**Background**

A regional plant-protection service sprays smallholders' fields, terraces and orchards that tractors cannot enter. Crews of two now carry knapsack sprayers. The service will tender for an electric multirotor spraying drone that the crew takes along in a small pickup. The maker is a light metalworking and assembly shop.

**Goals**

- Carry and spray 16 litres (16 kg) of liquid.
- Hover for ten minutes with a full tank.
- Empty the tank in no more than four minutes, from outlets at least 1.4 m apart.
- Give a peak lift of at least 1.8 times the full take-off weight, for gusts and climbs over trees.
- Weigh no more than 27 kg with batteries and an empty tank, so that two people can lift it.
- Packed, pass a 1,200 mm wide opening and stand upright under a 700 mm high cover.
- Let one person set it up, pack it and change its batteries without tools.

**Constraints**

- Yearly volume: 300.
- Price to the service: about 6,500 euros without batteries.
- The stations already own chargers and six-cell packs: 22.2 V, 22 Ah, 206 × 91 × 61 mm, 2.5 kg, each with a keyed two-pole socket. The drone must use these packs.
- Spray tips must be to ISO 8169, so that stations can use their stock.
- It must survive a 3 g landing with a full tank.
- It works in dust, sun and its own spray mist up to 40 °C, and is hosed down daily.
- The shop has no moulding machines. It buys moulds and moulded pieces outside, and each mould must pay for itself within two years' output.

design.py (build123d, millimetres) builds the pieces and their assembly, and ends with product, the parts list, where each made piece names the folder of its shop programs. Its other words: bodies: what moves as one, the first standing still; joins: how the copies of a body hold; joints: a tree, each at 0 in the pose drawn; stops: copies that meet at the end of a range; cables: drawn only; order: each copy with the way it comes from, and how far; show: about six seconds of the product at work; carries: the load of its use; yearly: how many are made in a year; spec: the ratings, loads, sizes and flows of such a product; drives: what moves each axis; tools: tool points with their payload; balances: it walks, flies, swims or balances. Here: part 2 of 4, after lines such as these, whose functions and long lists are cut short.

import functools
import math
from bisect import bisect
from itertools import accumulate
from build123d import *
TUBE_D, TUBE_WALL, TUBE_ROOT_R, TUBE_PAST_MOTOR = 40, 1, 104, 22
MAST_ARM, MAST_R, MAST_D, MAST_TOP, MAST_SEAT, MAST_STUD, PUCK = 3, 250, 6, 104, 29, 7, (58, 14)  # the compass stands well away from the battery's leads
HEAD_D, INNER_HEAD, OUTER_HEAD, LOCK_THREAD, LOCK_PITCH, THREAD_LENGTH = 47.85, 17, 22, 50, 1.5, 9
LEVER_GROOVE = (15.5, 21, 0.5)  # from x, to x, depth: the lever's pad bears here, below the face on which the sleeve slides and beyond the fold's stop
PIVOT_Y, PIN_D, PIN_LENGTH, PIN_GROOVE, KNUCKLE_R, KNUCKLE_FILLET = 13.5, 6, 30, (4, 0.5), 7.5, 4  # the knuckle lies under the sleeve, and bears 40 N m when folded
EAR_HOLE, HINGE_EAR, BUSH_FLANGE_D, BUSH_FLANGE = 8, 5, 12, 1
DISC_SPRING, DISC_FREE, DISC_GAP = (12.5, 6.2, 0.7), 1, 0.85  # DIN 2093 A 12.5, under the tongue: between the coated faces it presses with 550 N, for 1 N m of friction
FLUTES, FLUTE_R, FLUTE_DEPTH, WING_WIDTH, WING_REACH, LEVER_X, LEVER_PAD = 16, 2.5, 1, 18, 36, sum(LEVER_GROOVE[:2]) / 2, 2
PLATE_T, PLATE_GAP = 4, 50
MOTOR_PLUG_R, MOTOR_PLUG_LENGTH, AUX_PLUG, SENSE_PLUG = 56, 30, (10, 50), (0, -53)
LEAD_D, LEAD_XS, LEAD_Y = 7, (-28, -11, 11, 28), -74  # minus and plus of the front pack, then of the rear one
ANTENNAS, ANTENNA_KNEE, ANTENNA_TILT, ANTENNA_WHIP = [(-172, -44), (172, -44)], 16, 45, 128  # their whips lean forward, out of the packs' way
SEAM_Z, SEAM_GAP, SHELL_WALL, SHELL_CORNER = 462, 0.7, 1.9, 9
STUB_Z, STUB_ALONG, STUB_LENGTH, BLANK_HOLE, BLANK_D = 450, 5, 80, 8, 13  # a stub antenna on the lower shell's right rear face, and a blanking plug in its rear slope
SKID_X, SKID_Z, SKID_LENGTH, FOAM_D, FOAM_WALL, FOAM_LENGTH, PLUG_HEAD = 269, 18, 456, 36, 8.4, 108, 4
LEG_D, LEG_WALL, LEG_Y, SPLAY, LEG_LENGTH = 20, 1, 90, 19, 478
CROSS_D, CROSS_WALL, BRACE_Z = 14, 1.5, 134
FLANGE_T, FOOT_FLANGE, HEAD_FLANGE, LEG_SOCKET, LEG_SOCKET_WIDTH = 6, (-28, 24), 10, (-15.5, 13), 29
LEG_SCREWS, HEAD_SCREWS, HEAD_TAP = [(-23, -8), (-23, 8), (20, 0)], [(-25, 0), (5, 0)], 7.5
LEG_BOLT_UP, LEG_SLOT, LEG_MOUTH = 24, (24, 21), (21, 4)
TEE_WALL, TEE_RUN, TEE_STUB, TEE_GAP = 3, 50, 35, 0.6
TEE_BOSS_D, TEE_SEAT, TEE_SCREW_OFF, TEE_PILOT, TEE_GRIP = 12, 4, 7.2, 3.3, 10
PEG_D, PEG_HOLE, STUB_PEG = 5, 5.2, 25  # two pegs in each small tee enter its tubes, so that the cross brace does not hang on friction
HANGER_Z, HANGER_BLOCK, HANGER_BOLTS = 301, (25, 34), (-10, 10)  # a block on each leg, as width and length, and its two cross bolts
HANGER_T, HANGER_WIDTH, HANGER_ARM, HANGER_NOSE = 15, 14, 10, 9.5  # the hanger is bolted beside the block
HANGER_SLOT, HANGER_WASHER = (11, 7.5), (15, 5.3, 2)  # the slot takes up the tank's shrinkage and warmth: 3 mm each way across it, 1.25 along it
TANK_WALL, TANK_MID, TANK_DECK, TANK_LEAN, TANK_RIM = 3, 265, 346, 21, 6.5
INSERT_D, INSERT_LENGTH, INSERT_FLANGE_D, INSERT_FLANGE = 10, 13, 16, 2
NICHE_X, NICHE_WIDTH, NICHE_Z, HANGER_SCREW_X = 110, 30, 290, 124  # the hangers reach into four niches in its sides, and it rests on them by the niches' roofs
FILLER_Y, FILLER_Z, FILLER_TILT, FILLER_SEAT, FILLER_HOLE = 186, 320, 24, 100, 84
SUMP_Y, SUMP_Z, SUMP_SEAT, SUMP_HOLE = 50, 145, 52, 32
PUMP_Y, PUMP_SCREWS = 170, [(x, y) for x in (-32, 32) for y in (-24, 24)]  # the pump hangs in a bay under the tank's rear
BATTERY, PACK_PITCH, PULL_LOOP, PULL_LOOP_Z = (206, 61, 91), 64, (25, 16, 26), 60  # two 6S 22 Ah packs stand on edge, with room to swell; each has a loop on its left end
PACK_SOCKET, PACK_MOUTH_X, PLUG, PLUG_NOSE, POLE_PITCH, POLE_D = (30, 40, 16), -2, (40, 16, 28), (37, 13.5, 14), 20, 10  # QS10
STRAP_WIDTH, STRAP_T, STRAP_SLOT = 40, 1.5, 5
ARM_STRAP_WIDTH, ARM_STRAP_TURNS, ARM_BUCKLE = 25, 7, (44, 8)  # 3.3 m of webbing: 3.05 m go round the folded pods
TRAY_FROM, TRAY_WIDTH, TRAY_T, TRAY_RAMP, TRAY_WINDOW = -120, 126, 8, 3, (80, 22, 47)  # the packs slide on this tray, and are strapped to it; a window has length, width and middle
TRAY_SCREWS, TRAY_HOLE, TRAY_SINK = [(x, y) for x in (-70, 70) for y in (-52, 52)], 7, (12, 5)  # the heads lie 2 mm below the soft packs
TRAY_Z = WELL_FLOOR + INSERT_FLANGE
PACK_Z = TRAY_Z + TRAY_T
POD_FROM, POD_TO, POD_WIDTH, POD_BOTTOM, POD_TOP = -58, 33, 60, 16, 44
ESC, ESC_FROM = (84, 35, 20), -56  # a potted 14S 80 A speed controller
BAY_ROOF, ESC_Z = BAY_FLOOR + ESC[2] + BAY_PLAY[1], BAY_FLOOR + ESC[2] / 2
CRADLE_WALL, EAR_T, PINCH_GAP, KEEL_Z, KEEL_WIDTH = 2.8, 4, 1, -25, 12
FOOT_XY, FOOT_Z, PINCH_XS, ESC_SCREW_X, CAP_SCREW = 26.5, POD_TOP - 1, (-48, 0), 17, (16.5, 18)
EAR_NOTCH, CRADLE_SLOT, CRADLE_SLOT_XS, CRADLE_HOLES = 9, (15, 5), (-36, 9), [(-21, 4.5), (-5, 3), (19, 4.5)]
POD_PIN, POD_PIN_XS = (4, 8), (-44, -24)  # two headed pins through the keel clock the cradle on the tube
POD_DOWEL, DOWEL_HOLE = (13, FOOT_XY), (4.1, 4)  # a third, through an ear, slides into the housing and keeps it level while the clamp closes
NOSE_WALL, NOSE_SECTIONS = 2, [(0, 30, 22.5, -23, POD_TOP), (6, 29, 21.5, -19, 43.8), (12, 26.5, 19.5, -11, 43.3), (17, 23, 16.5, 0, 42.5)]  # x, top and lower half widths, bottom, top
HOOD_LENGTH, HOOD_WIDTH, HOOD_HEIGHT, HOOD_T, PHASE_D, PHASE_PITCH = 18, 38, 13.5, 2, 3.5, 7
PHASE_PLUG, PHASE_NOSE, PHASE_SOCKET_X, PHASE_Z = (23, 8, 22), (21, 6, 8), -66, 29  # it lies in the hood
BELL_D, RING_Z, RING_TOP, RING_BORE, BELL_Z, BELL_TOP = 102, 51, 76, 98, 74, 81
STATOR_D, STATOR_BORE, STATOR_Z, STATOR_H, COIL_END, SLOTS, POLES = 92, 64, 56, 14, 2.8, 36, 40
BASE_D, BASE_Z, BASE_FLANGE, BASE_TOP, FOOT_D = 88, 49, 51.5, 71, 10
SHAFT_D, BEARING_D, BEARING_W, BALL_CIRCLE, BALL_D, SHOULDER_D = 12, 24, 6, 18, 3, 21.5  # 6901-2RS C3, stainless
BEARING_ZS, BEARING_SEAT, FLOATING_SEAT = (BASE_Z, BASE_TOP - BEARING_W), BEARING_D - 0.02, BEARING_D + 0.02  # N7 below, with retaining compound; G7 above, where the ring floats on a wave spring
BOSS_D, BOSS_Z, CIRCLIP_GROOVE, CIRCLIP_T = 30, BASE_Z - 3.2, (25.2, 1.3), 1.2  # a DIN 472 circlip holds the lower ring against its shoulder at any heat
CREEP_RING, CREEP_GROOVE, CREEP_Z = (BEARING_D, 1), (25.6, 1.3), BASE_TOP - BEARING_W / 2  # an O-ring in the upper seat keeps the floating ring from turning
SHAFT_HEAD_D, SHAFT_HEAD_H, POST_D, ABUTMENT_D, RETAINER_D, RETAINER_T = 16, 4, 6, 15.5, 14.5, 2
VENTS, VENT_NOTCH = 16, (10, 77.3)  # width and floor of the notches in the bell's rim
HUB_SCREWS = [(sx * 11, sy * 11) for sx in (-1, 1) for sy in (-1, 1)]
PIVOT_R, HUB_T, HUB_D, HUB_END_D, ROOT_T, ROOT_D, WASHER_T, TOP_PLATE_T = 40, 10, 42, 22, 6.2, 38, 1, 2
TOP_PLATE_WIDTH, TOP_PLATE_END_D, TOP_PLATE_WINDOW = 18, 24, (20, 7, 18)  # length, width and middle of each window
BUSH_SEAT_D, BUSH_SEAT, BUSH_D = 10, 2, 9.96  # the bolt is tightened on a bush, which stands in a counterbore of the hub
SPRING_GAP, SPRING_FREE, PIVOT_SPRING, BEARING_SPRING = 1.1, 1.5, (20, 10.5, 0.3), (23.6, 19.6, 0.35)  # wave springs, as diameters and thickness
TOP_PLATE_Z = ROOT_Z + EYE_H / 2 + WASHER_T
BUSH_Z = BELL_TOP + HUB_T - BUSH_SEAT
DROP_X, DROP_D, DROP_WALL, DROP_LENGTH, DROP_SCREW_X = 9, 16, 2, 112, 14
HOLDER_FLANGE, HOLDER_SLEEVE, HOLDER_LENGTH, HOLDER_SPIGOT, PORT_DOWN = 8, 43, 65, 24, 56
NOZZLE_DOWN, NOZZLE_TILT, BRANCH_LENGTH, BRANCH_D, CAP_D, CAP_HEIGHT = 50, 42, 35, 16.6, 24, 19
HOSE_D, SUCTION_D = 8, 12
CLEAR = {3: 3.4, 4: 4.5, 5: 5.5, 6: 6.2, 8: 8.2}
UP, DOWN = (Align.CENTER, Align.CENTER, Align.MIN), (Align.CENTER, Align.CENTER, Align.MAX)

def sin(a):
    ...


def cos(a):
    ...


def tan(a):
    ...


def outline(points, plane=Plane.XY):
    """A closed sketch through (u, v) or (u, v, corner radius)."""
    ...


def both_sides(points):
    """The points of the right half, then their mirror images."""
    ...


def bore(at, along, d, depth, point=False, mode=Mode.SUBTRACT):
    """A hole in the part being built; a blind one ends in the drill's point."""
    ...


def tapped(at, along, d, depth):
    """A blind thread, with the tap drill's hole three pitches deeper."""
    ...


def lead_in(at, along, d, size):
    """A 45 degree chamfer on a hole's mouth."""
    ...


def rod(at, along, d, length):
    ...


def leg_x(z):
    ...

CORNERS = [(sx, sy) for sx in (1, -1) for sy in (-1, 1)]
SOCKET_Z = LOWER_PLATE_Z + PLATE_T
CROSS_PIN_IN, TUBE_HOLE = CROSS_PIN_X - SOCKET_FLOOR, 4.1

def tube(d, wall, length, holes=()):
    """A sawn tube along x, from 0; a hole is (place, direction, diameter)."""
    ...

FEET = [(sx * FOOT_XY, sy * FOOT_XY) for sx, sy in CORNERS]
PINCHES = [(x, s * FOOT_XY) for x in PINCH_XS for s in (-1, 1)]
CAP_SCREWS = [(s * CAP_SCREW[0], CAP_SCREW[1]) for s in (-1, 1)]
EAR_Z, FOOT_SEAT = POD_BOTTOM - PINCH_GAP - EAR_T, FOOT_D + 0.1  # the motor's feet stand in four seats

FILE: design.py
def cradle_section():
    r, w, top = TUBE_D / 2, POD_WIDTH / 2, EAR_Z + EAR_T
    with BuildSketch() as sketch:
        Circle(r + CRADLE_WALL)
        add(outline(both_sides([(w, top, 1), (w, EAR_Z, 1), (r + CRADLE_WALL, EAR_Z), (r + CRADLE_WALL, 0)])))
        add(outline(both_sides([(KEEL_WIDTH / 2 + 6, -17), (KEEL_WIDTH / 2, KEEL_Z, 1)])))
        Circle(r, mode=Mode.SUBTRACT)
        Rectangle(TUBE_D, TUBE_D, align=(Align.CENTER, Align.MIN), mode=Mode.SUBTRACT)
    return sketch.sketch


DROP_SCREWS = [(DROP_X + s * DROP_SCREW_X, 0) for s in (-1, 1)]
EAR_NOTCHES = [(-FOOT_XY - EAR_NOTCH / 2, EAR_NOTCH / 2 - FOOT_XY), (FOOT_XY - EAR_NOTCH / 2, POD_TO)]  # the motor is unscrewed through these, with the clamp left tight


def make_pod_cradle():
    with BuildPart() as cradle:
        extrude(Plane.YZ.offset(POD_FROM) * cradle_section(), POD_TO - POD_FROM, dir=(1, 0, 0))
        for start, end in EAR_NOTCHES:
            with Locations(*[((start + end) / 2, s * (TUBE_D / 2 + CRADLE_WALL + EAR_NOTCH / 2), EAR_Z) for s in (-1, 1)]):
                Box(end - start, EAR_NOTCH, 2 * EAR_T, align=UP, mode=Mode.SUBTRACT)
        with BuildSketch(Plane.XZ), Locations(*[(x, 0) for x in CRADLE_SLOT_XS]):
            SlotOverall(*CRADLE_SLOT, rotation=90)
        extrude(amount=POD_WIDTH / 2, both=True, mode=Mode.SUBTRACT)
        for x, d in CRADLE_HOLES:
            bore((x, -POD_WIDTH / 2, 0), (0, 1, 0), d, POD_WIDTH)
        for x, y in PINCHES:
            bore((x, y, EAR_Z), (0, 0, 1), CLEAR[4], EAR_T)
        bore((*POD_DOWEL, EAR_Z), (0, 0, 1), POD_PIN[0], EAR_T)
        for x, y in DROP_SCREWS:
            bore((x, y, KEEL_Z), (0, 0, 1), 4, 8)
        for x in POD_PIN_XS:
            bore((x, 0, KEEL_Z), (0, 0, 1), *POD_PIN)
    return cradle.part


def nose_section(row, wall):
    x, top_half, low_half, bottom, top = row
    w, v, step = top_half - wall, low_half - wall, EAR_Z + x / 2
    return outline(both_sides([(w, top - wall, 4 - wall), (w, step + wall, 3 - wall / 2), (v, step - 5 + wall, 3 + wall / 2), (v, bottom + wall * (1 + x / 14), (v - 1) * (1 - x / 34))]), Plane.YZ.offset(x))


NOSE_SEAT, NOSE_POCKET = 2.5, 6.4


def make_nose_cap():
    """Its open end is x = 0."""
    tip = NOSE_SECTIONS[-1][0]
    with BuildPart() as cap:
        loft([nose_section(row, 0) for row in NOSE_SECTIONS])
        with BuildPart(mode=Mode.SUBTRACT):
            loft([nose_section(row, NOSE_WALL) for row in NOSE_SECTIONS])
            split(bisect_by=Plane.YZ.offset(tip - NOSE_WALL), keep=Keep.BOTTOM)
            with Locations(*[Plane((0, y, z), z_dir=(1, 0, 0)) for y, z in CAP_SCREWS]):
                Cone(NOSE_POCKET / 2 + 1.3, NOSE_POCKET / 2 + 1.8, tip, align=UP, mode=Mode.SUBTRACT)
        with Locations(*[Plane((NOSE_SEAT, y, z), z_dir=(1, 0, 0)) for y, z in CAP_SCREWS]):
            Cone(NOSE_POCKET / 2, NOSE_POCKET / 2 + 0.4, tip, align=UP, mode=Mode.SUBTRACT)
        for y, z in CAP_SCREWS:
            bore((0, y, z), (1, 0, 0), CLEAR[3], NOSE_SEAT)
    return cap.part


PHASE_YS = (-PHASE_PITCH, 0, PHASE_PITCH)


def make_wire_hood():
    """Closes the pod's inner end, which is x = 0, and shrouds the motor's plug."""
    w = POD_WIDTH / 2
    with BuildPart() as hood:
        with BuildSketch(Plane.YZ):
            add(outline(both_sides([(w, POD_TOP, 2), (w, EAR_Z + 1, 2)])))
            Circle(TUBE_D / 2 + 0.5, mode=Mode.SUBTRACT)
        extrude(amount=-HOOD_T)
        for start, grow, mode in ((-HOOD_T, 0, Mode.ADD), (0, -1.6, Mode.SUBTRACT)):
            with BuildSketch(Plane((start, 0, PHASE_Z), x_dir=(0, 1, 0), z_dir=(-1, 0, 0))):
                RectangleRounded(HOOD_WIDTH + 2 * grow, HOOD_HEIGHT + 2 * grow, 3 + grow)
            extrude(amount=HOOD_LENGTH + start + grow, taper=2, mode=mode)
        with BuildSketch(Plane.YZ.offset(-HOOD_LENGTH)), Locations((0, PHASE_Z)):
            RectangleRounded(PHASE_PLUG[0] + 0.5, PHASE_PLUG[1] + 0.5, 1.5)
        extrude(amount=3, mode=Mode.SUBTRACT)
        for y, z in CAP_SCREWS:
            bore((0, y, z), (-1, 0, 0), CLEAR[3], HOOD_T)
    return hood.part


# ======== Motors

STATOR_SHOULDER = STATOR_BORE / 2 + 1.5
BASE_TOP_SIDE = [(BASE_TOP, STATOR_BORE / 2 - 0.53), (BASE_TOP - 0.5, STATOR_BORE / 2 - 0.03), (STATOR_Z, STATOR_BORE / 2 - 0.03), (STATOR_Z, STATOR_SHOULDER),
                 (BASE_FLANGE, STATOR_SHOULDER), (BASE_FLANGE, BASE_D / 2), (FOOT_Z, BASE_D / 2)]
SPRING_SEAT_Z = BEARING_ZS[1] - SPRING_GAP
BASE_INSIDE = [(BASE_TOP, FLOATING_SEAT / 2 + 0.5), (BASE_TOP - 0.5, FLOATING_SEAT / 2), (SPRING_SEAT_Z, FLOATING_SEAT / 2), (SPRING_SEAT_Z, SHOULDER_D / 2), (BASE_Z + BEARING_W, SHOULDER_D / 2),
               (BASE_Z + BEARING_W, BEARING_SEAT / 2), (BOSS_Z + 0.3, BEARING_SEAT / 2), (BOSS_Z, BEARING_SEAT / 2 + 0.3), (FOOT_Z, BEARING_SEAT / 2 + 0.3)]
SEAT_GROOVES = [(BASE_Z - CIRCLIP_GROOVE[1], *CIRCLIP_GROOVE), (CREEP_Z - CREEP_GROOVE[1] / 2, *CREEP_GROOVE)]  # from z, diameter and width
WIRE_SLOT_R, WIRE_SLOT = 39, (28, 6)


def about_z(points):
    """The half section through (z, radius), to revolve about z."""
    return outline([(p[1], p[0], *p[2:]) for p in points], Plane.XZ)


def sectors(inner, outer, spokes, spoke, corner):
    """The windows between spokes."""
    with BuildSketch() as sketch:
        Circle(outer)
        Circle(inner, mode=Mode.SUBTRACT)
        with PolarLocations(outer / 2, spokes):
            Rectangle(outer + 2, spoke, mode=Mode.SUBTRACT)
        fillet(sketch.vertices(), corner)
    return sketch.sketch


def base_windows():
    with BuildSketch() as sketch:
        add(sectors(BOSS_D / 2 + 0.2, STATOR_BORE / 2 - 2.5, 6, 3, 3.5))
        with PolarLocations(WIRE_SLOT_R - 1.2, 4):
            SlotOverall(WIRE_SLOT[0] - 6, WIRE_SLOT[1] + 0.5, rotation=90)
    return sketch.sketch


def make_motor_base():
    with BuildPart() as base:
        revolve(about_z(BASE_TOP_SIDE + BASE_INSIDE[::-1]), Axis.Z)
        with BuildSketch(Plane.XY.offset(FOOT_Z)):
            Circle(BASE_D)
            Circle(BOSS_D / 2, mode=Mode.SUBTRACT)
            with Locations(*FEET):
                Circle(FOOT_D / 2, mode=Mode.SUBTRACT)
        extrude(amount=BASE_Z - FOOT_Z, mode=Mode.SUBTRACT)
        bore((0, 0, FOOT_Z), (0, 0, 1), BOSS_D, BOSS_Z - FOOT_Z)
        for z, d, width in SEAT_GROOVES:
            bore((0, 0, z), (0, 0, 1), d, width)
        extrude(base_windows(), BASE_TOP, mode=Mode.SUBTRACT)
        for x, y in FEET:
            bore((x, y, FOOT_Z), (0, 0, 1), 4, BASE_FLANGE - FOOT_Z)
    return base.part


BELL_SPIGOT = RING_BORE / 2 - 0.03
BELL_UNDERSIDE = [(BASE_TOP, ABUTMENT_D / 2), (BELL_Z, ABUTMENT_D / 2), (BELL_Z, BELL_SPIGOT - 0.3), (BELL_Z + 0.3, BELL_SPIGOT), (RING_TOP, BELL_SPIGOT), (RING_TOP, BELL_D / 2), (BELL_TOP - 2.5, BELL_D / 2)]
BELL_CROWN = [(BELL_TOP - 1.5, BELL_D / 2 - 1), (BELL_TOP, HUB_D / 2 + 2), (BELL_TOP, SHAFT_D / 2 + 0.5), (BELL_TOP - 0.5, SHAFT_D / 2)]


def bell_windows():
    return sectors(HUB_D / 2 + 1, BELL_D / 2 - 5, 8, 4.5, 3.5)


def make_bell():
    with BuildPart() as bell:
        revolve(about_z([*BELL_UNDERSIDE, *BELL_CROWN, (BASE_TOP, SHAFT_D / 2)]), Axis.Z)
        extrude(bell_windows(), BELL_TOP, mode=Mode.SUBTRACT)
        with Locations((0, 0, VENT_NOTCH[1])), PolarLocations(BELL_D / 2, VENTS, 180 / VENTS):
            Box(16, VENT_NOTCH[0], BELL_TOP, align=UP, mode=Mode.SUBTRACT)
        for x, y in HUB_SCREWS:
            bore((x, y, BELL_Z), (0, 0, 1), 4, BELL_TOP - BELL_Z)
    return bell.part


SHAFT_END, POST_TOP, SHAFT_TAP = BASE_Z + 0.2, TOP_PLATE_Z + TOP_PLATE_T, 10
JOURNAL_D = SHAFT_D + 0.005  # k5
SHAFT_LOW = [(SHAFT_END, SHAFT_D / 2 - 0.5), (SHAFT_END + 0.5, JOURNAL_D / 2), (BASE_TOP + 0.5, JOURNAL_D / 2), (BASE_TOP + 1, SHAFT_D / 2 + 0.02), (BELL_TOP, SHAFT_D / 2 + 0.02),
             (BELL_TOP, SHAFT_HEAD_D / 2 - 0.02), (BELL_TOP + SHAFT_HEAD_H - 0.5, SHAFT_HEAD_D / 2 - 0.02)]
SHAFT_HIGH = [(BELL_TOP + SHAFT_HEAD_H, SHAFT_HEAD_D / 2 - 0.52), (BELL_TOP + SHAFT_HEAD_H, POST_D / 2), (POST_TOP - 0.5, POST_D / 2), (POST_TOP, POST_D / 2 - 0.5)]


def make_motor_shaft():
    """Its head pulls on the bell and centres the hub; its post centres the top plate."""
    with BuildPart() as shaft:
        revolve(about_z([(SHAFT_END, 0), *SHAFT_LOW, *SHAFT_HIGH, (POST_TOP, 0)]), Axis.Z)
        tapped((0, 0, SHAFT_END), (0, 0, 1), 4, SHAFT_TAP)
    return shaft.part


BEARING_SPACER = (ABUTMENT_D, SHAFT_D + 0.1, BEARING_ZS[1] - BEARING_ZS[0] - BEARING_W)
PIVOT_BUSH = (BUSH_D, CLEAR[6], TOP_PLATE_Z - BUSH_Z)


def spacer_turning(outer, inner, length):
    """(z, radius) over the outside of a spacer, and back through its bore."""
    return [(length, outer / 2 - 0.3), (length - 0.3, outer / 2), (0, outer / 2), (0, inner / 2), (length, inner / 2)]


def make_bearing_spacer():
    """Stands between the inner rings, so that the retainer's screw does not clamp through the balls."""
    with BuildPart() as spacer:
        revolve(about_z(spacer_turning(*BEARING_SPACER)), Axis.Z)
    return spacer.part


def make_pivot_bush():
    """The blade turns on it; clamped between hub and top plate, it takes the blade's pull at both ends."""
    with BuildPart() as bush:
        revolve(about_z(spacer_turning(*PIVOT_BUSH)), Axis.Z)
    return bush.part


def retainer_outline():
    with BuildSketch() as sketch:
        Circle(RETAINER_D / 2)
        Circle(CLEAR[4] / 2, mode=Mode.SUBTRACT)
    return sketch.sketch


def make_retainer():
    with BuildPart() as retainer:
        extrude(retainer_outline(), RETAINER_T)
    return retainer.part


PIVOTS = [(s * PIVOT_R, 0) for s in (1, -1)]


def hub_outline():
    with BuildSketch() as sketch:
        Circle(HUB_D / 2)
        SlotCenterToCenter(2 * PIVOT_R, HUB_END_D)
        fillet(sketch.vertices().sort_by_distance((0, 0, 0))[:4], 10)
    return sketch.sketch


def make_hub():
    with BuildPart() as hub:
        extrude(hub_outline(), HUB_T)
        for spots, d in (([(0, 0)], SHAFT_HEAD_D), (HUB_SCREWS, CLEAR[4]), (PIVOTS, 6)):
            for x, y in spots:
                bore((x, y, 0), (0, 0, 1), d, HUB_T)
        for x, y in PIVOTS:
            bore((x, y, HUB_T), (0, 0, -1), BUSH_SEAT_D, BUSH_SEAT)
            lead_in((x, y, HUB_T), (0, 0, -1), BUSH_SEAT_D, 0.3)
    return hub.part


def top_plate_outline():
    with BuildSketch() as sketch:
        SlotCenterToCenter(2 * PIVOT_R, TOP_PLATE_WIDTH)
        with Locations(*PIVOTS):
            Circle(TOP_PLATE_END_D / 2)
        fillet(sketch.vertices().sort_by_distance((0, 0, 0))[:4], 12)
        with PolarLocations(TOP_PLATE_WINDOW[2], 2):
            SlotOverall(*TOP_PLATE_WINDOW[:2], mode=Mode.SUBTRACT)
        with Locations((0, 0), *PIVOTS):
            Circle(CLEAR[6] / 2 + 0.1, mode=Mode.SUBTRACT)
    return sketch.sketch


def make_top_plate():
    with BuildPart() as plate:
        extrude(top_plate_outline(), TOP_PLATE_T)
    return plate.part


# ======== Landing gear

LEG_AXIS, LEG_OUT = Vector(sin(SPLAY), 0, -cos(SPLAY)), Vector(cos(SPLAY), 0, sin(SPLAY))  # down the right legs, and square to them
LEG_TOP = LEG_LENGTH + LEG_D / 2 - (SOCKET_Z - SKID_Z) / cos(SPLAY)  # how far the leg reaches up into its socket
BRACE_LENGTH, CROSS_LENGTH = 2 * LEG_Y - LEG_D, 2 * leg_x(BRACE_Z) - LEG_D
LEG_HOLES = [*[((LEG_TOP - LEG_BOLT_UP, 0, s * LEG_D / 2), (0, 0, -s), TUBE_HOLE) for s in (-1, 1)],
             *[((LEG_TOP + (SOCKET_Z - HANGER_Z) / cos(SPLAY) + down, s * LEG_D / 2, 0), (0, -s, 0), TUBE_HOLE) for down in HANGER_BOLTS for s in (-1, 1)]]
BRACE_HOLES = [((BRACE_LENGTH / 2, 0, LEG_D / 2), (0, 0, -1), PEG_HOLE)]
CROSS_HOLES = [((x, 0, CROSS_D / 2), (0, 0, -1), PEG_HOLE) for x in (STUB_PEG - LEG_D / 2, CROSS_LENGTH + LEG_D / 2 - STUB_PEG)]
LEG_BOLT_SEAT = LEG_AXIS * -LEG_BOLT_UP + LEG_OUT * LEG_SOCKET[1]


def leg_socket_section():
    """(x, z) about the point where the leg's axis meets the lower plate."""
    inboard, outboard = (lambda z, side=side: (side / cos(SPLAY) - z * tan(SPLAY), z, 1.5) for side in LEG_SOCKET)
    (heel, toe), under = FOOT_FLANGE, PLATE_GAP - FLANGE_T
    return outline([(toe, 0, 0.5), (toe, FLANGE_T, 1), outboard(FLANGE_T), outboard(under), (HEAD_FLANGE, under, 1), (HEAD_FLANGE, PLATE_GAP, 0.5),
                    inboard(PLATE_GAP), inboard(FLANGE_T), (heel, FLANGE_T, 1), (heel, 0, 0.5)])


def make_leg_socket():
    """The leg stops on the end of the bore; its bolt passes through and is tapped into the inboard wall."""
    below = LEG_AXIS * LEG_MOUTH[1]
    with BuildPart() as foot:
        extrude(Plane.XZ * leg_socket_section(), LEG_SOCKET_WIDTH / 2, both=True)
        bore(below, -LEG_AXIS, LEG_MOUTH[0], 2 * LEG_MOUTH[1], point=True)
        bore(below, -LEG_AXIS, LEG_D + 0.1, LEG_MOUTH[1] + LEG_TOP, point=True)
        bore(LEG_BOLT_SEAT, -LEG_OUT, 4, LEG_SOCKET[1] - LEG_SOCKET[0])
        bore(LEG_BOLT_SEAT, -LEG_OUT, TUBE_HOLE, LEG_SOCKET[1])
        for x, y in LEG_SCREWS:
            bore((x, y, 0), (0, 0, 1), 4, FLANGE_T)
        tapped((*HEAD_SCREWS[0], PLATE_GAP), (0, 0, -1), 4, HEAD_TAP)
        bore((*HEAD_SCREWS[1], PLATE_GAP), (0, 0, -1), 4, FLANGE_T)
    return foot.part


def make_leg():
    return tube(LEG_D, LEG_WALL, LEG_LENGTH, LEG_HOLES)


def make_skid():
    return tube(LEG_D, LEG_WALL, SKID_LENGTH - 2 * PLUG_HEAD)


def make_side_brace():
    return tube(LEG_D, LEG_WALL, BRACE_LENGTH, BRACE_HOLES)


def make_cross_brace():
    return tube(CROSS_D, CROSS_WALL, CROSS_LENGTH, CROSS_HOLES)


def make_foam_foot():
    return tube(FOAM_D, FOAM_WALL, FOAM_LENGTH)


def tee_screws(stub):
    return [(s * (stub / 2 + TEE_SCREW_OFF), LEG_D / 2 + TEE_SCREW_OFF) for s in (-1, 1)]


def tee_half(stub, seat, peg=False):
    """Half a tee clamp: the run lies along x, the stub along y, and the halves part at z = 0. The screws cut their threads in the seat."""
    r = LEG_D / 2 + TEE_WALL
    with BuildPart() as half:
        rod((-TEE_RUN / 2, 0, 0), (1, 0, 0), 2 * r, TEE_RUN)
        rod((0, 0, 0), (0, 1, 0), stub + 2 * TEE_WALL - 0.2, TEE_STUB)
        with Locations(*tee_screws(stub)):
            Cone(TEE_BOSS_D / 2, TEE_BOSS_D / 2 - 0.2, TEE_SEAT, align=UP)
            if seat:
                Cone(4.8, 4.5, TEE_GRIP, align=UP)
        with BuildSketch(Plane.XY.offset(TEE_GAP / 2)):
            Polygon((-TEE_RUN / 2, -r - 2), (TEE_RUN / 2, -r - 2), (TEE_RUN / 2, TEE_STUB), (-TEE_RUN / 2, TEE_STUB), align=None)
        extrude(amount=r + 1, taper=1.5, mode=Mode.INTERSECT)
        bore((-TEE_RUN / 2, 0, 0), (1, 0, 0), LEG_D, TEE_RUN)
        bore((0, 0, 0), (0, 1, 0), stub - 0.02, TEE_STUB)
        with Locations(*tee_screws(stub)):
            if seat:
                Cone(TEE_PILOT / 2 + 0.06, TEE_PILOT / 2 - 0.06, TEE_GRIP, align=UP, mode=Mode.SUBTRACT)
            else:
                Cylinder(2.3, TEE_GRIP, align=UP, mode=Mode.SUBTRACT)
        for y, d, wall in ((0, LEG_D, LEG_WALL), (STUB_PEG, CROSS_D, CROSS_WALL)) if peg else ():
            with Locations((0, y, d / 2 + 0.5)):
                Cone(PEG_D / 2 - 0.1, PEG_D / 2, wall + 1.5, align=DOWN)
    return half.part


def make_large_tee_cap():
    return tee_half(LEG_D, False)


def make_large_tee_seat():
    return tee_half(LEG_D, True)


def make_small_tee_cap():
    return tee_half(CROSS_D, False, peg=True)


def make_small_tee_seat():
    return tee_half(CROSS_D, True)

def make_hanger_block():
    """It lies round a leg, along x, and gives the hanger a flat seat."""
    width, length = HANGER_BLOCK
    with BuildPart() as block:
        Box(length, width, width)
        bore((-length / 2, 0, 0), (1, 0, 0), LEG_D + 0.1, length)
        for s in (-1, 1):
            lead_in((s * length / 2, 0, 0), (-s, 0, 0), LEG_D + 0.1, 0.45)
        for x in HANGER_BOLTS:
            bore((x, -width / 2, 0), (0, 1, 0), CLEAR[4], width)
    return block.part


HANGER_SLOT_X, HANGER_TOP = HANGER_SCREW_X - leg_x(HANGER_Z), NICHE_Z - INSERT_FLANGE - HANGER_Z
HANGER_HOLES = [(down * sin(SPLAY), -down * cos(SPLAY)) for down in HANGER_BOLTS]


def hanger_section():
    """About the leg's axis: an upright along the leg, and a level arm toward -x, which lies under the tank."""
    side = lambda s, y: (s * HANGER_WIDTH / 2 / cos(SPLAY) - y * tan(SPLAY), y)
    head, nose, under = HANGER_BLOCK[1] / 2 * cos(SPLAY), HANGER_SLOT_X - HANGER_NOSE, HANGER_TOP - HANGER_ARM
    return outline([(*side(-1, head), 3), (*side(1, head), 5), (*side(1, under), 6), (nose, under, 1), (nose, HANGER_TOP, 1), (*side(-1, HANGER_TOP), 4)])


def hanger_slot():
    with BuildSketch() as sketch:
        RectangleRounded(*HANGER_SLOT, 2.6)
    return sketch.sketch


def make_tank_hanger():
    with BuildPart() as hanger:
        extrude(hanger_section(), HANGER_T / 2, both=True)
        extrude(Plane((HANGER_SLOT_X, HANGER_TOP, 0), x_dir=(1, 0, 0), z_dir=(0, -1, 0)) * hanger_slot(), HANGER_ARM, mode=Mode.SUBTRACT)
        for x, y in HANGER_HOLES:
            bore((x, y, -HANGER_T / 2), (0, 0, 1), 4, HANGER_T)
    return hanger.part


def tray_outline():
    with BuildSketch() as sketch:
        with Locations((TRAY_FROM, 0)):
            RectangleRounded(BATTERY[0] / 2 - TRAY_FROM, TRAY_WIDTH, 6, align=(Align.MIN, Align.CENTER))
        with Locations((-(BATTERY[0] + STRAP_SLOT) / 2, 0)):
            SlotCenterToCenter(STRAP_WIDTH + 1, STRAP_SLOT, rotation=90, mode=Mode.SUBTRACT)
        with GridLocations(2 * TRAY_WINDOW[2], PACK_PITCH, 2, 2):
            SlotOverall(*TRAY_WINDOW[:2], mode=Mode.SUBTRACT)
    return sketch.sketch


def make_battery_tray():
    """It stands on the inserts' flanges, so that the strap passes under it; its left end is a ramp."""
    with BuildPart() as tray:
        extrude(tray_outline(), TRAY_T)
        with Locations((TRAY_FROM, 0, TRAY_T)):
            Box(TRAY_RAMP / cos(45), TRAY_WIDTH, TRAY_RAMP / cos(45), rotation=(0, 45, 0), mode=Mode.SUBTRACT)
        for x, y in TRAY_SCREWS:
            bore((x, y, 0), (0, 0, 1), TRAY_HOLE, TRAY_T)
            bore((x, y, TRAY_T), (0, 0, -1), *TRAY_SINK)
    return tray.part


# ======== Tank fittings

NECK_THREAD, NECK_PITCH, NECK_BORE, NECK_FLANGE, NECK_TOP, GASKET_T = 88, 3, 77, 3, 19, 2
FILLER_CAP_D, FILLER_CAP_FROM, FILLER_CAP_TOP, SCALLOPS, RIB_H, RIBS = 104, 5, 24, 14, 2, [(0, 16), (-24, 3), (24, 3)]
SUMP_THREAD, SUMP_PITCH, SUMP_BORE, SUMP_TOP = 36, 2, 26, 17
OUTLET_D, OUTLET_FROM, OUTLET_TOP, OUTLET_THREAD = 44, 5, 32, 12
STRAINER_GRIP = (22, 6.5)  # the collar by which the strainer is pulled out; it lies in a recess of the cap


def neck_turning(hole, seat, thread, pitch, inside, top):
    """A threaded neck with a flange and a spigot, spin-welded into the tank."""
    r, relief = thread / 2, thread / 2 - 0.75 * pitch
    return [(top, inside / 2), (top, r - pitch / 2), (top - pitch / 2, r), (NECK_FLANGE + 4, r), (NECK_FLANGE + 4, relief), (NECK_FLANGE, relief), (NECK_FLANGE, seat / 2 - 2),
            (0, seat / 2 - 2), (0, hole / 2 - 0.1), (-TANK_WALL, hole / 2 - 0.1), (-TANK_WALL, inside / 2)]


FILLER_NECK = neck_turning(FILLER_HOLE, FILLER_SEAT, NECK_THREAD, NECK_PITCH, NECK_BORE, NECK_TOP)
SUMP_NECK = neck_turning(SUMP_HOLE, SUMP_SEAT, SUMP_THREAD, SUMP_PITCH, SUMP_BORE, SUMP_TOP)


def make_filler_neck():
    with BuildPart() as neck:
        revolve(about_z(FILLER_NECK), Axis.Z)
    return neck.part


def make_sump_neck():
    with BuildPart() as neck:
        revolve(about_z(SUMP_NECK), Axis.Z)
    return neck.part


def cap_inside(start, floor, thread):
    """The thread, then a recess that keeps the gasket."""
    r = thread / 2
    return [(start, r + 0.5), (start + 0.5, r), (floor - 5, r), (floor - 5, r + 0.5), (floor, r + 0.5)]


FILLER_FLOOR, OUTLET_FLOOR = NECK_TOP + GASKET_T * 0.8, SUMP_TOP + GASKET_T * 0.8
VENT_D, VENT_LENGTH = 8, 11


def filler_grip():
    with BuildSketch() as sketch:
        Circle(FILLER_CAP_D / 2)
        with PolarLocations(FILLER_CAP_D / 2 + 8, SCALLOPS):
            Circle(10.5, mode=Mode.SUBTRACT)
    return sketch.sketch


def filler_panels():
    """The sunk fields between the cap's ribs."""
    with BuildSketch() as sketch:
        Circle(FILLER_CAP_D / 2 - 9)
        for x, width in RIBS:
            with Locations((x, 0)):
                Rectangle(width, FILLER_CAP_D, mode=Mode.SUBTRACT)
        fillet(sketch.vertices(), 5.5)
    return sketch.sketch


def make_filler_cap():
    top = FILLER_CAP_TOP + RIB_H
    with BuildPart() as cap:
        extrude(Plane.XY.offset(FILLER_CAP_FROM) * filler_grip(), top - FILLER_CAP_FROM)
        extrude(Plane.XY.offset(FILLER_CAP_TOP) * filler_panels(), RIB_H, mode=Mode.SUBTRACT)
        revolve(about_z([(FILLER_CAP_FROM, 0), *cap_inside(FILLER_CAP_FROM, FILLER_FLOOR, NECK_THREAD), (FILLER_FLOOR, 0)]), Axis.Z, mode=Mode.SUBTRACT)
        bore((0, 0, 0), (0, 0, 1), CLEAR[VENT_D], top)
    return cap.part


OUTLET_OUTSIDE = [(OUTLET_FROM, OUTLET_D / 2 - 0.5), (OUTLET_FROM + 0.5, OUTLET_D / 2), (OUTLET_TOP - 2, OUTLET_D / 2), (OUTLET_TOP, OUTLET_D / 2 - 2)]
OUTLET_RECESS = (STRAINER_GRIP[0] + 1, OUTLET_FLOOR + STRAINER_GRIP[1] + 0.4)  # diameter and floor


def make_outlet_cap():
    with BuildPart() as cap:
        revolve(about_z([*cap_inside(OUTLET_FROM, OUTLET_FLOOR, SUMP_THREAD)[::-1], *OUTLET_OUTSIDE, (OUTLET_TOP, OUTLET_THREAD / 2), (OUTLET_FLOOR, OUTLET_THREAD / 2)]), Axis.Z)
        bore((0, 0, 0), (0, 0, 1), *OUTLET_RECESS)
    return cap.part


def gasket_outline(outer, inner):
    with BuildSketch() as sketch:
        Circle(outer / 2)
        Circle(inner / 2, mode=Mode.SUBTRACT)
    return sketch.sketch


FILLER_GASKET, OUTLET_GASKET = (NECK_THREAD + 1.4, NECK_BORE - 2), (SUMP_THREAD, SUMP_BORE + 3)


def make_filler_gasket():
    with BuildPart() as gasket:
        extrude(gasket_outline(*FILLER_GASKET), GASKET_T)
    return gasket.part


def make_outlet_gasket():
    with BuildPart() as gasket:
        extrude(gasket_outline(*OUTLET_GASKET), GASKET_T)
    return gasket.part


# ======== Drop tubes; z = 0 is the cradle's keel, or the nozzle's seat

PASSAGE_D = 6
HOLDER_OUTSIDE = [(-HOLDER_LENGTH - HOLDER_SPIGOT, DROP_D / 2 - DROP_WALL - 0.55), (0.5 - HOLDER_LENGTH - HOLDER_SPIGOT, DROP_D / 2 - DROP_WALL - 0.05), (-HOLDER_LENGTH, DROP_D / 2 - DROP_WALL - 0.05),
                  (-HOLDER_LENGTH, DROP_D / 2), (-HOLDER_SLEEVE, DROP_D / 2), (2 - HOLDER_SLEEVE, 10), (-HOLDER_FLANGE, 10), (-HOLDER_FLANGE, 18.5), (-1, 19.5), (0, 19.5)]
PASSAGE_DEPTH = HOLDER_LENGTH + HOLDER_SPIGOT - PORT_DOWN + 5


def make_drop_holder():
    """The hose's port looks toward -x."""
    with BuildPart() as holder:
        revolve(about_z([(HOLDER_OUTSIDE[0][0], 0), *HOLDER_OUTSIDE, (0, 0)]), Axis.Z)
        bore((0, 0, HOLDER_OUTSIDE[0][0]), (0, 0, 1), PASSAGE_D, PASSAGE_DEPTH, point=True)
        bore((0, 0, -PORT_DOWN), (-1, 0, 0), 5, DROP_D)
        for s in (-1, 1):
            bore((s * DROP_SCREW_X, 0, 0), (0, 0, -1), CLEAR[4], HOLDER_FLANGE)
    return holder.part


def make_drop_tube():
    return tube(DROP_D, DROP_WALL, DROP_LENGTH)


# ======== Standard parts


def key_socket(across, top, depth):
    with BuildSketch(Plane.XY.offset(top - depth)) as sketch:
        RegularPolygon(across / 2, 6, major_radius=False)
    extrude(sketch.sketch, depth, mode=Mode.SUBTRACT)


@functools.cache
def cap_screw(d, length):
    """ISO 4762"""
    r = {3: 5.5, 4: 7, 5: 8.5, 6: 10}[d] / 2
    with BuildPart() as screw:
        revolve(about_z([(-length, 0), (-length, 0.38 * d), (0.12 * d - length, d / 2), (0, d / 2), (0, r), (0.9 * d, r), (d, 0.9 * r), (d, 0)]), Axis.Z)
        key_socket({3: 2.5, 4: 3, 5: 4, 6: 5}[d], d, 0.55 * d)
    return screw.part


@functools.cache
def button_screw(d, length):
    """ISO 7380"""
    r, h = {3: 5.7, 4: 7.6, 5: 9.5, 6: 10.5}[d] / 2, 0.55 * d
    with BuildPart() as screw:
        revolve(about_z([(-length, 0), (-length, 0.38 * d), (0.12 * d - length, d / 2), (0, d / 2), (0, r), (0.15 * h, r), (0.4 * h, 0.9 * r), (0.78 * h, 0.66 * r), (h, 0.41 * r), (h, 0)]), Axis.Z)
        key_socket({3: 2, 4: 2.5, 5: 3, 6: 4}[d], h, 0.6 * h)
    return screw.part


def set_screw(d, length):
    """ISO 4026"""
    with BuildPart() as screw:
        revolve(about_z([(-length, 0), (-length, 0.38 * d), (0.12 * d - length, d / 2), (0, d / 2), (0, 0)]), Axis.Z)
        key_socket(d / 2, 0, 0.45 * d)
    return screw.part


def grooved_pin(d, length):
    """ISO 8746, with a round head."""
    with BuildPart() as pin:
        revolve(about_z([(-length, 0), (-length, 0.4 * d), (0.5 - length, d / 2 + 0.02), (0, d / 2 + 0.02), (0, 0.87 * d), (0.6 * d, 0.87 * d, 0.56 * d), (0.6 * d, 0)]), Axis.Z)
    return pin.part


def tapping_screw():
    """4.2 x 13, for plastics"""
    with BuildPart() as screw:
        revolve(about_z([(-13, 0), (-13, 0.4), (-9.6, 2.1), (0, 2.1), (0, 4), (2, 4), (3.5, 2.6), (3.5, 0)]), Axis.Z)
        with Locations((0, 0, 3.5)), PolarLocations(0, 2, angular_range=180):
            Box(4.2, 0.9, 2, align=DOWN, mode=Mode.SUBTRACT)
    return screw.part


def hex_nut(d, across, height):
    """A nut or a threaded hexagon spacer."""
    with BuildPart() as nut:
        with BuildSketch():
            RegularPolygon(across / 2, 6, major_radius=False)
            Circle(d / 2, mode=Mode.SUBTRACT)
        extrude(amount=height)
    return nut.part


def turned(points):
    with BuildPart() as piece:
        revolve(about_z(points), Axis.Z)
    return piece.part


def ring(outer, inner, height, start=0):
    return turned([(start, inner / 2), (start, outer / 2), (start + height, outer / 2), (start + height, inner / 2)])


def o_ring(bore_d, cord):
    with BuildPart() as piece:
        Torus((bore_d + cord) / 2, cord / 2)
    return piece.part


def make_circlip():
    """DIN 472, as it sits in its groove."""
    r, lug = CIRCLIP_GROOVE[0] / 2, 2.2
    with BuildPart() as clip:
        with BuildSketch():
            Circle(r)
            with Locations((0.5, 0)):
                Circle(r - 2.1, mode=Mode.SUBTRACT)
            with PolarLocations(r - lug - 0.02, 2, -20, 80):
                Circle(lug)
                Circle(1, mode=Mode.SUBTRACT)
            Rectangle(r + 1, 3, align=(Align.MIN, Align.CENTER), mode=Mode.SUBTRACT)
        extrude(amount=CIRCLIP_T)
    return clip.part


def make_hinge_bush():
    """The flange's back is z = 0."""
    r, bore_r = EAR_HOLE / 2 + 0.01, PIN_D / 2 + 0.015
    return turned([(-BUSH_FLANGE, bore_r), (-BUSH_FLANGE, BUSH_FLANGE_D / 2), (0, BUSH_FLANGE_D / 2), (0, r), (HINGE_EAR - 0.4, r), (HINGE_EAR, r - 0.3), (HINGE_EAR, bore_r)])


def make_disc_spring():
    """At its free height."""
    outer, inner, t = DISC_SPRING
    return turned([(0, inner / 2), (DISC_FREE - t, outer / 2), (DISC_FREE, outer / 2), (t, inner / 2)])


def make_inner_ring():
    with BuildPart() as inner:
        add(ring(15.8, SHAFT_D, BEARING_W))
        with Locations((0, 0, BEARING_W / 2)):
            Torus(BALL_CIRCLE / 2, BALL_D / 2)
    return inner.part


def make_outer_ring():
    """With its seals and its raceway."""
    with BuildPart() as outer:
        add(ring(BEARING_D, 16.4, BEARING_W))
        with Locations((0, 0, BEARING_W / 2)):
            Torus(BALL_CIRCLE / 2, BALL_D / 2 + 0.02, mode=Mode.SUBTRACT)
    return outer.part


def wave_spring(outer, inner, t):
    """A washer of three waves, at its free height."""
    rim = lambda d, z: Edge.make_spline([Vector(d / 2 * cos(a), d / 2 * sin(a), z + (SPRING_FREE - t) * sin(1.5 * a) ** 2) for a in range(0, 360, 15)], periodic=True)
    rims = [rim(inner, 0), rim(outer, 0), rim(outer, t), rim(inner, t)]
    return Solid(Shell([Face.make_surface_from_curves(a, b) for a, b in zip(rims, rims[1:] + rims[:1])])).fix()


# ======== Bought units


def make_stator():
    """The frameless motor's wound stator: 36 teeth, each with its coil."""
    yoke, tip, middle = STATOR_BORE / 2 + 2.5, STATOR_D / 2, STATOR_Z + STATOR_H / 2
    with BuildPart() as stator:
        with BuildSketch(Plane.XY.offset(STATOR_Z)):
            Circle(tip)
            Circle(tip - 1.2, mode=Mode.SUBTRACT)
            with PolarLocations(tip, SLOTS, 180 / SLOTS):
                Rectangle(4, 1.8, mode=Mode.SUBTRACT)
            with PolarLocations(tip - 1.8, SLOTS):
                Rectangle(2, 3)
            Circle(yoke)
            Circle(STATOR_BORE / 2, mode=Mode.SUBTRACT)
        extrude(amount=STATOR_H)
        with Locations((0, 0, middle)), PolarLocations((yoke + tip) / 2 - 1.1, SLOTS):
            Box(tip - yoke - 1.6, 5.6, STATOR_H + 2 * COIL_END)
    return stator.part


def make_magnet_ring():
    """The frameless motor's rotor: a steel ring with 40 magnets, 0.5 clear of the teeth."""
    inner = STATOR_D / 2 + 0.5
    with BuildPart() as rotor:
        add(ring(BELL_D, RING_BORE, RING_TOP - RING_Z, RING_Z))
        with Locations((0, 0, STATOR_Z)), PolarLocations(inner, POLES):
            Box(RING_BORE / 2 - inner + 0.3, 5.8, STATOR_H, align=(Align.MIN, Align.CENTER, Align.MIN))
    return rotor.part


def keyed(width, height):
    """A plug's nose across y and z: two corners are cut off, so that it enters one way only."""
    w, h = width / 2, height / 2
    return outline([(-w, -h), (w - h / 2, -h), (w, -h / 2), (w, h / 2), (w - h / 2, h), (-w, h)], Plane.YZ)


def keyed_plug(body, nose, poles, pole_d):
    """Sizes are width, height and length; its shoulder is x = 0, and its nose shrouds the contacts toward +x."""
    with BuildPart() as plug:
        with BuildSketch(Plane.YZ):
            RectangleRounded(*body[:2], 2)
        extrude(amount=-body[2])
        extrude(keyed(*nose[:2]), nose[2], dir=(1, 0, 0))
        for y in poles:
            bore((0, y, 0), (1, 0, 0), pole_d, nose[2])
    return plug.part


def keyed_socket(place, nose, poles, pole_d):
    """The socket for such a plug, in the part being built."""
    extrude(place * keyed(*nose[:2]), nose[2] + 0.5, dir=place.x_dir, mode=Mode.SUBTRACT)
    for y in poles:
        rod(place.from_local_coords((2, y, 0)), place.x_dir, pole_d, nose[2])


def make_speed_controller():
    with BuildPart() as unit:
        with BuildSketch(Plane.YZ.offset(ESC_FROM)), Locations((0, ESC_Z)):
            RectangleRounded(*ESC[1:], 1.5)
        extrude(amount=ESC[0])
        with BuildSketch(Plane.YZ.offset(PHASE_SOCKET_X)), Locations((0, PHASE_Z)):
            RectangleRounded(PHASE_PLUG[0] + 2, PHASE_PLUG[1] + 1, 2)
        extrude(amount=ESC_FROM - PHASE_SOCKET_X)
        keyed_socket(Plane((PHASE_SOCKET_X, 0, PHASE_Z)), PHASE_NOSE, PHASE_YS, PHASE_D)
        for sx, sy in CORNERS:
            bore((sx * ESC_SCREW_X, sy * ESC[1] / 2, ESC_Z), (0, -sy, 0), 3, 7)
    return unit.part


LEVER_STUD, LEVER_TIP, LEVER_Z = 6 + LEVER_PAD, 1, HEAD_D / 2 - LEVER_GROOVE[2]


def make_sleeve_lever():
    """A clamping lever; the face of its brass pad is z = 0."""
    with BuildPart() as lever:
        revolve(about_z([(0, 0), (0, 1.75), (LEVER_TIP, 1.75), (LEVER_TIP + 0.5, 2.5), (LEVER_STUD, 2.5), (LEVER_STUD, 7), (11, 7), (13.5, 4.5), (13.5, 0)]), Axis.Z)
        with BuildSketch(Plane.XY.offset(11)), Locations((12, 0)):
            SlotOverall(30, 7)
        extrude(amount=3)
    return lever.part


def module(size, sockets=(), corner=3):
    """A cased unit on its adhesive pad; a socket is (x, y, width along x, width along y)."""
    with BuildPart() as unit:
        with BuildSketch():
            RectangleRounded(size[0] - 4, size[1] - 4, corner)
        extrude(amount=1.5)
        with BuildSketch(Plane.XY.offset(1.5)):
            RectangleRounded(*size[:2], corner)
        extrude(amount=size[2] - 1.5)
        chamfer(unit.faces().sort_by(Axis.Z)[-1].edges(), 1)
        for x, y, a, b in sockets:
            with Locations((x, y, size[2] / 2 + 0.5)):
                Box(a, b, 6)
    return unit.part


def make_satellite_receiver():
    """On its mast, whose shoulder is z = 0."""
    r, top = MAST_D / 2, MAST_TOP - MAST_SEAT
    return turned([(-MAST_STUD, 0), (-MAST_STUD, 2.5), (0, 2.5), (0, r + 1.5), (8, r + 1.5), (10, r), (top - 8, r), (top, r + 3), (top, PUCK[0] / 2, 2), (top + PUCK[1], PUCK[0] / 2, 7), (top + PUCK[1], 0)])


def make_mast_clamp():
    """A band along x, with its latch beneath and a tapped boss on top."""
    with BuildPart() as band:
        rod((-5, 0, 0), (1, 0, 0), TUBE_D + 4, 10)
        rod((0, 0, 0), (0, 0, 1), 11, MAST_SEAT)
        Box(8, 10, TUBE_D / 2 + 5, align=DOWN)
        bore((-6, 0, 0), (1, 0, 0), TUBE_D, 12)
        bore((0, 0, MAST_SEAT), (0, 0, -1), 5, MAST_STUD + 1)
    return band.part


def make_antenna():
    """Its shoulder is z = 0; the whip swivels at the knee."""
    with BuildPart() as antenna:
        revolve(about_z([(9, 0), (9, 3), (0, 3), (0, 5), (-ANTENNA_KNEE, 5), (-ANTENNA_KNEE, 0)]), Axis.Z)
        with Locations(Pos(0, 0, -ANTENNA_KNEE) * Rot(-ANTENNA_TILT, 0, 0)):
            Sphere(5.5)
            add(turned([(0, 0), (0, 4.9), (-52, 4.9), (2 - ANTENNA_WHIP, 2.6), (-ANTENNA_WHIP, 1.5), (-ANTENNA_WHIP, 0)]))
    return antenna.part


def snap_in(outside):
    """A rubber part that is pushed into a hole of the lower shell, whose face is z = 0."""
    r = BLANK_HOLE / 2
    return turned([(-SHELL_WALL - 2, 0), (-SHELL_WALL - 2, r - 0.5), (-SHELL_WALL, r + 0.7), (-SHELL_WALL, r), (0, r), *outside])


def make_stub_antenna():
    return snap_in([(0, 6), (5, 6), (7, 4), (STUB_LENGTH, 3.5, 2), (STUB_LENGTH, 0)])


def make_blanking_plug():
    return snap_in([(0, BLANK_D / 2), (2, BLANK_D / 2, 1.5), (2, 0)])


def make_motor_plug():
    """A mated XT60 pair lying on the board; its leads leave toward +x."""
    with BuildPart() as plug:
        extrude(outline([(-8, 0), (5, 0), (8, 2.5), (8, 5.5), (5, 8), (-8, 8)], Plane.YZ), MOTOR_PLUG_LENGTH / 2, both=True)
        with Locations((7, 0, 8)):
            Box(10, 10, 0.6, align=UP)
    return plug.part


POLES_APART = (-POLE_PITCH / 2, POLE_PITCH / 2)
PACK_MOUTH = Plane((PACK_MOUTH_X, 0, BATTERY[2] + 2 + PACK_SOCKET[2] / 2), x_dir=(-1, 0, 0), z_dir=(0, 0, 1))
PACK_EDGE = 4


def make_battery():
    """One pack, with its pull loop, and its own two leads, which lie on top and end in a keyed socket."""
    (reach, width, height), end, z = PULL_LOOP, -BATTERY[0] / 2, PACK_MOUTH.origin.Z
    with BuildPart() as pack:
        Box(*BATTERY, align=UP)
        fillet(pack.edges(), PACK_EDGE)
        with BuildSketch(Plane.XZ), Locations((end, PULL_LOOP_Z)):
            SlotOverall(2 * reach, height)
            SlotOverall(2 * (reach - STRAP_T), height - 2 * STRAP_T, mode=Mode.SUBTRACT)
        extrude(amount=width / 2, both=True)
        for y in (-5, 5):
            with BuildLine() as run:
                FilletPolyline((end + 8, y, BATTERY[2] - 6), (end + 40, y, z), (PACK_MOUTH_X - PACK_SOCKET[0], y, z), radius=3 * LEAD_D)
            with BuildSketch(Plane(run.line @ 0, z_dir=run.line % 0)):
                Circle(LEAD_D / 2)
            sweep(path=run.line)
        with Locations(PACK_MOUTH):
            Box(*PACK_SOCKET, align=(Align.MIN, Align.CENTER, Align.CENTER))
        keyed_socket(PACK_MOUTH, PLUG_NOSE, POLES_APART, POLE_D)
    return pack.part


def make_strap():
    """Hook-and-loop webbing, lengthwise round both packs and the tray."""
    x, top, t = BATTERY[0] / 2, PACK_Z + BATTERY[2], STRAP_T
    with BuildPart() as strap:
        with BuildSketch(Plane.XZ):
            add(outline(both_sides([(x + t, top + t, PACK_EDGE + t), (x + t, TRAY_Z - t, t)])))
            add(outline(both_sides([(x, top, PACK_EDGE), (x, TRAY_Z)])), mode=Mode.SUBTRACT)
        extrude(amount=STRAP_WIDTH / 2, both=True)
    return strap.part


def make_arm_strap():
    """As it lies in flight, wound round both right legs; its buckle looks outboard."""
    r = LEG_D / 2 + ARM_STRAP_TURNS * STRAP_T
    with BuildPart() as strap:
        with BuildSketch():
            SlotCenterToCenter(2 * LEG_Y, 2 * r)
            with Locations((0, -r)):
                RectangleRounded(ARM_BUCKLE[0], 2 * ARM_BUCKLE[1], 3)
            SlotCenterToCenter(2 * LEG_Y, LEG_D, mode=Mode.SUBTRACT)
        extrude(amount=ARM_STRAP_WIDTH)
    return strap.part


PUMP_AXIS_Z, PUMP_PORT, PUMP_FOOT_T = -31, (42, 38, -48), 3
PUMP_HOLE, PUMP_WASHER = 6.6, (10, 5.3, 1)  # the pump is ordered with these holes in its foot, which take up the tank's shrinkage under ISO 7089 washers
SOCKET_DEPTH = 12  # of the 12 mm push-fit sockets


def make_pump_body():
    """It hangs from z = 0; the inlet's push-fit socket looks toward +x, the outlet's stem toward -x."""
    x, y, z = PUMP_PORT
    with BuildPart() as pump:
        with BuildSketch():
            RectangleRounded(78, 62, 7)
            with Locations(*PUMP_SCREWS):
                Circle(PUMP_HOLE / 2, mode=Mode.SUBTRACT)
        extrude(amount=-PUMP_FOOT_T)
        with BuildSketch(Plane.XZ.offset(12)), Locations((0, -28)):
            RectangleRounded(46, 52, 9)
        extrude(amount=-34)
        with BuildSketch(Plane.XZ.offset(-22)), Locations((0, -33)):
            RectangleRounded(52, 54, 6)
        extrude(amount=-32)
        rod((0, -38, PUMP_AXIS_Z), (0, 1, 0), 40, 26)
        rod((-x, y, z), (1, 0, 0), SUCTION_D, 2 * x)
        rod((x, y, z), (-1, 0, 0), SUCTION_D + 5, 17)
        bore((x, y, z), (-1, 0, 0), SUCTION_D, SOCKET_DEPTH)
        bore((-x, y, z), (1, 0, 0), 8, 2 * x)
        for sx, h in [(sx, h) for sx in (-1, 1) for h in (-12, -33, -54)]:
            rod((sx * 20, 54, h), (0, 1, 0), 6, 2)
    return pump.part


def make_pump_rotor():
    return turned([(0, 20.1), (0, 24.5), (27, 24.5), (29, 22), (29, 0), (25.1, 0), (25.1, 20.1)])


ELBOW_DOWN, ELBOW_OUT, ELBOW_STUD = 12, 22, 6


def make_sump_elbow():
    """Its M12 stud points up from z = 0, its 12 mm socket toward +y."""
    with BuildPart() as elbow:
        rod((0, 0, 0), (0, 0, 1), OUTLET_THREAD, ELBOW_STUD)
        with BuildSketch():
            RegularPolygon(8, 6, major_radius=False)
        extrude(amount=-4)
        rod((0, 0, -4), (0, 0, -1), 14, ELBOW_DOWN + 2)
        rod((0, -5, -ELBOW_DOWN), (0, 1, 0), 15.6, ELBOW_OUT + 5)
        bore((0, 0, ELBOW_STUD), (0, 0, -1), 8, ELBOW_STUD + ELBOW_DOWN + 3)
        bore((0, 0, -ELBOW_DOWN), (0, 1, 0), 7.8, ELBOW_OUT)
        bore((0, ELBOW_OUT, -ELBOW_DOWN), (0, -1, 0), SUCTION_D, SOCKET_DEPTH)
    return elbow.part


METER_LENGTH = 62


def make_flow_meter():
    """The liquid runs along +y, from a stem at the origin to a push-fit socket."""
    with BuildPart() as meter:
        rod((0, 0, 0), (0, 1, 0), SUCTION_D, METER_LENGTH)
        rod((0, METER_LENGTH / 2 + 2, -8), (0, 0, 1), 28, 22)
        with Locations((0, METER_LENGTH / 2 + 2, 14)):
            Box(10, 16, 4, align=UP)
        rod((0, METER_LENGTH, 0), (0, -1, 0), SUCTION_D + 5, SOCKET_DEPTH + 2)
        bore((0, METER_LENGTH, 0), (0, -1, 0), SUCTION_D, SOCKET_DEPTH)
        bore((0, 0, 0), (0, 1, 0), 8, METER_LENGTH)
    return meter.part


BRANCH_XS, BRANCH_OUT = (-20, -35), 22


def make_hose_splitter():
    """A 12 mm socket toward +x from the origin, and two 8 mm ones toward -y."""
    with BuildPart() as fitting:
        rod((0, 0, 0), (-1, 0, 0), SUCTION_D + 5, 8 - BRANCH_XS[1])
        for x in BRANCH_XS:
            rod((x, 0, 0), (0, -1, 0), HOSE_D + 6, BRANCH_OUT)
            bore((x, 0, 0), (0, -1, 0), HOSE_D, BRANCH_OUT)
        bore((0, 0, 0), (-1, 0, 0), SUCTION_D, SOCKET_DEPTH)
        bore((0, 0, 0), (-1, 0, 0), 7, 5 - BRANCH_XS[1])
    return fitting.part


def make_hose_union():
    half = [(18, HOSE_D / 2), (18, 6.5), (15.5, 6.5), (15.5, 5.5), (14.5, 5.5), (14.5, 7), (4, 7), (3, 6)]
    return turned([*half, *[(-z, r) for z, r in half[::-1]]])


CLIP_DOWN, CLIP_R = 27, 545
LEG_CLIP_Z, LEG_CLIP_REACH, LEG_CLIP_EYE = 332, 35, 11  # behind the rear legs


def clip(tube_d, eye_d, reach):
    """A ring along x, with an eye toward -z."""
    with BuildPart() as piece:
        with BuildSketch(Plane.YZ):
            Circle(tube_d / 2 + 1.5)
            Rectangle(3, reach, align=(Align.CENTER, Align.MAX))
            with Locations((0, -reach)):
                Circle(eye_d / 2 + 2)
                Circle(eye_d / 2, mode=Mode.SUBTRACT)
            Circle(tube_d / 2, mode=Mode.SUBTRACT)
        extrude(amount=3, both=True)
    return piece.part


def grommet(bore_d, hole, panel):
    """The panel lies on z = 0."""
    r = hole / 2
    return turned([(-2, bore_d / 2), (-2, r + 2), (0, r + 2), (0, r), (panel, r), (panel, r + 0.7), (panel + 2, r - 0.2), (panel + 2, bore_d / 2)])


FITTING_STUD = 5


def make_hose_fitting():
    """Its M5 stud points down from z = 0; the nut squeezes the hose on the nipple."""
    r = HOSE_D / 2
    with BuildPart() as fitting:
        revolve(about_z([(-FITTING_STUD, 1.5), (-FITTING_STUD, 2.5), (0, 2.5), (0, 3.1), (4, 3.1), (4, r + 1.5), (13, r + 1.5, 0.5), (13, r), (6, r), (6, 3), (13, 3), (13, 1.5)]), Axis.Z)
        add(hex_nut(4, 8, 3))
    return fitting.part


BRANCHES = [Plane((0, 0, -NOZZLE_DOWN), x_dir=(cos(NOZZLE_TILT), 0, s * sin(NOZZLE_TILT)), z_dir=(s * sin(NOZZLE_TILT), 0, -cos(NOZZLE_TILT))) for s in (-1, 1)]
CAP_FLOOR, TIP_FLANGE_D, TIP_FLANGE, TIP_D, TIP_GASKET_T, WING = 2, 15, 2, 12, 1.5, (32, 2.6)  # tips to ISO 8169
BAYONET_R, BAYONET_Z, BAYONET_LUG = 10, 3, (4, 3)  # two lugs, a quarter turn
CAP_MOUTH = BRANCH_LENGTH + TIP_FLANGE + CAP_FLOOR - CAP_HEIGHT


def make_nozzle_body():
    """The drop tube's end is z = 0; the knob holds the anti-drip diaphragm."""
    knob = Plane((0, 0, -11), z_dir=(-sin(18), -cos(18), 0))
    with BuildPart() as body:
        revolve(about_z([(12, DROP_D / 2), (12, 10), (-26, 10), (-26, 14), (-45, 15), (-45, 9), (-NOZZLE_DOWN - 6, 7.6), (-NOZZLE_DOWN - 6, 0), (0, 0), (0, DROP_D / 2)]), Axis.Z)
        with Locations((0, 0, -36)), PolarLocations(14.6, 8):
            Box(3, 3, 17)
        with Locations(knob):
            Cylinder(9.5, 16, align=UP)
        with BuildSketch(knob.offset(13)):
            Circle(14)
            with PolarLocations(16, 10):
                Circle(3, mode=Mode.SUBTRACT)
        extrude(amount=15)
        for branch in BRANCHES:
            rod(branch.origin + branch.z_dir * 2, branch.z_dir, 13.6, CAP_MOUTH)
            rod(branch.origin + branch.z_dir * (CAP_MOUTH - 1), branch.z_dir, BRANCH_D, BRANCH_LENGTH - 0.8 * TIP_GASKET_T - CAP_MOUTH + 1)
            with Locations(branch.offset(CAP_MOUTH + BAYONET_Z)):
                Box(BAYONET_LUG[0], 2 * BAYONET_R - 0.8, BAYONET_LUG[1], align=UP)
        for branch in BRANCHES:
            bore(branch.origin + branch.z_dir * 2.5, branch.z_dir, 4, BRANCH_LENGTH)
        bore((0, 0, 0), (0, 0, -1), 8, NOZZLE_DOWN + 3.5)
    return body.part


def make_nozzle_cap():
    """Its mouth is z = 0; a quarter turn draws the tip's flange down on its gasket."""
    r, (width, height) = CAP_D / 2, BAYONET_LUG
    groove = about_z([(BAYONET_Z, 1), (BAYONET_Z, BAYONET_R), (BAYONET_Z + height + 0.3, BAYONET_R), (BAYONET_Z + height + 0.3, 1)])
    with BuildPart() as cap:
        revolve(about_z([(0, 0), (0, r), (7.5, r - 0.1, 0.5), (8, r - 1.3, 0.5), (CAP_HEIGHT, r - 1.5, 2), (CAP_HEIGHT, 0)]), Axis.Z)
        for turn in (0, 90):
            with BuildSketch():
                RectangleRounded(WING[0] - turn / 22.5, WING[1], 1, rotation=turn)
            extrude(amount=CAP_HEIGHT - 6, taper=1)
        bore((0, 0, 0), (0, 0, 1), BRANCH_D + 0.3, CAP_HEIGHT - CAP_FLOOR)
        bore((0, 0, 0), (0, 0, 1), TIP_D + 0.3, CAP_HEIGHT)
        Box(2 * BAYONET_R - 0.4, width + 0.4, BAYONET_Z + height, align=UP, mode=Mode.SUBTRACT)
        for start in (-15, 165):
            revolve(Rot(0, 0, start) * groove, Axis.Z, 119.5, mode=Mode.SUBTRACT)
    return cap.part
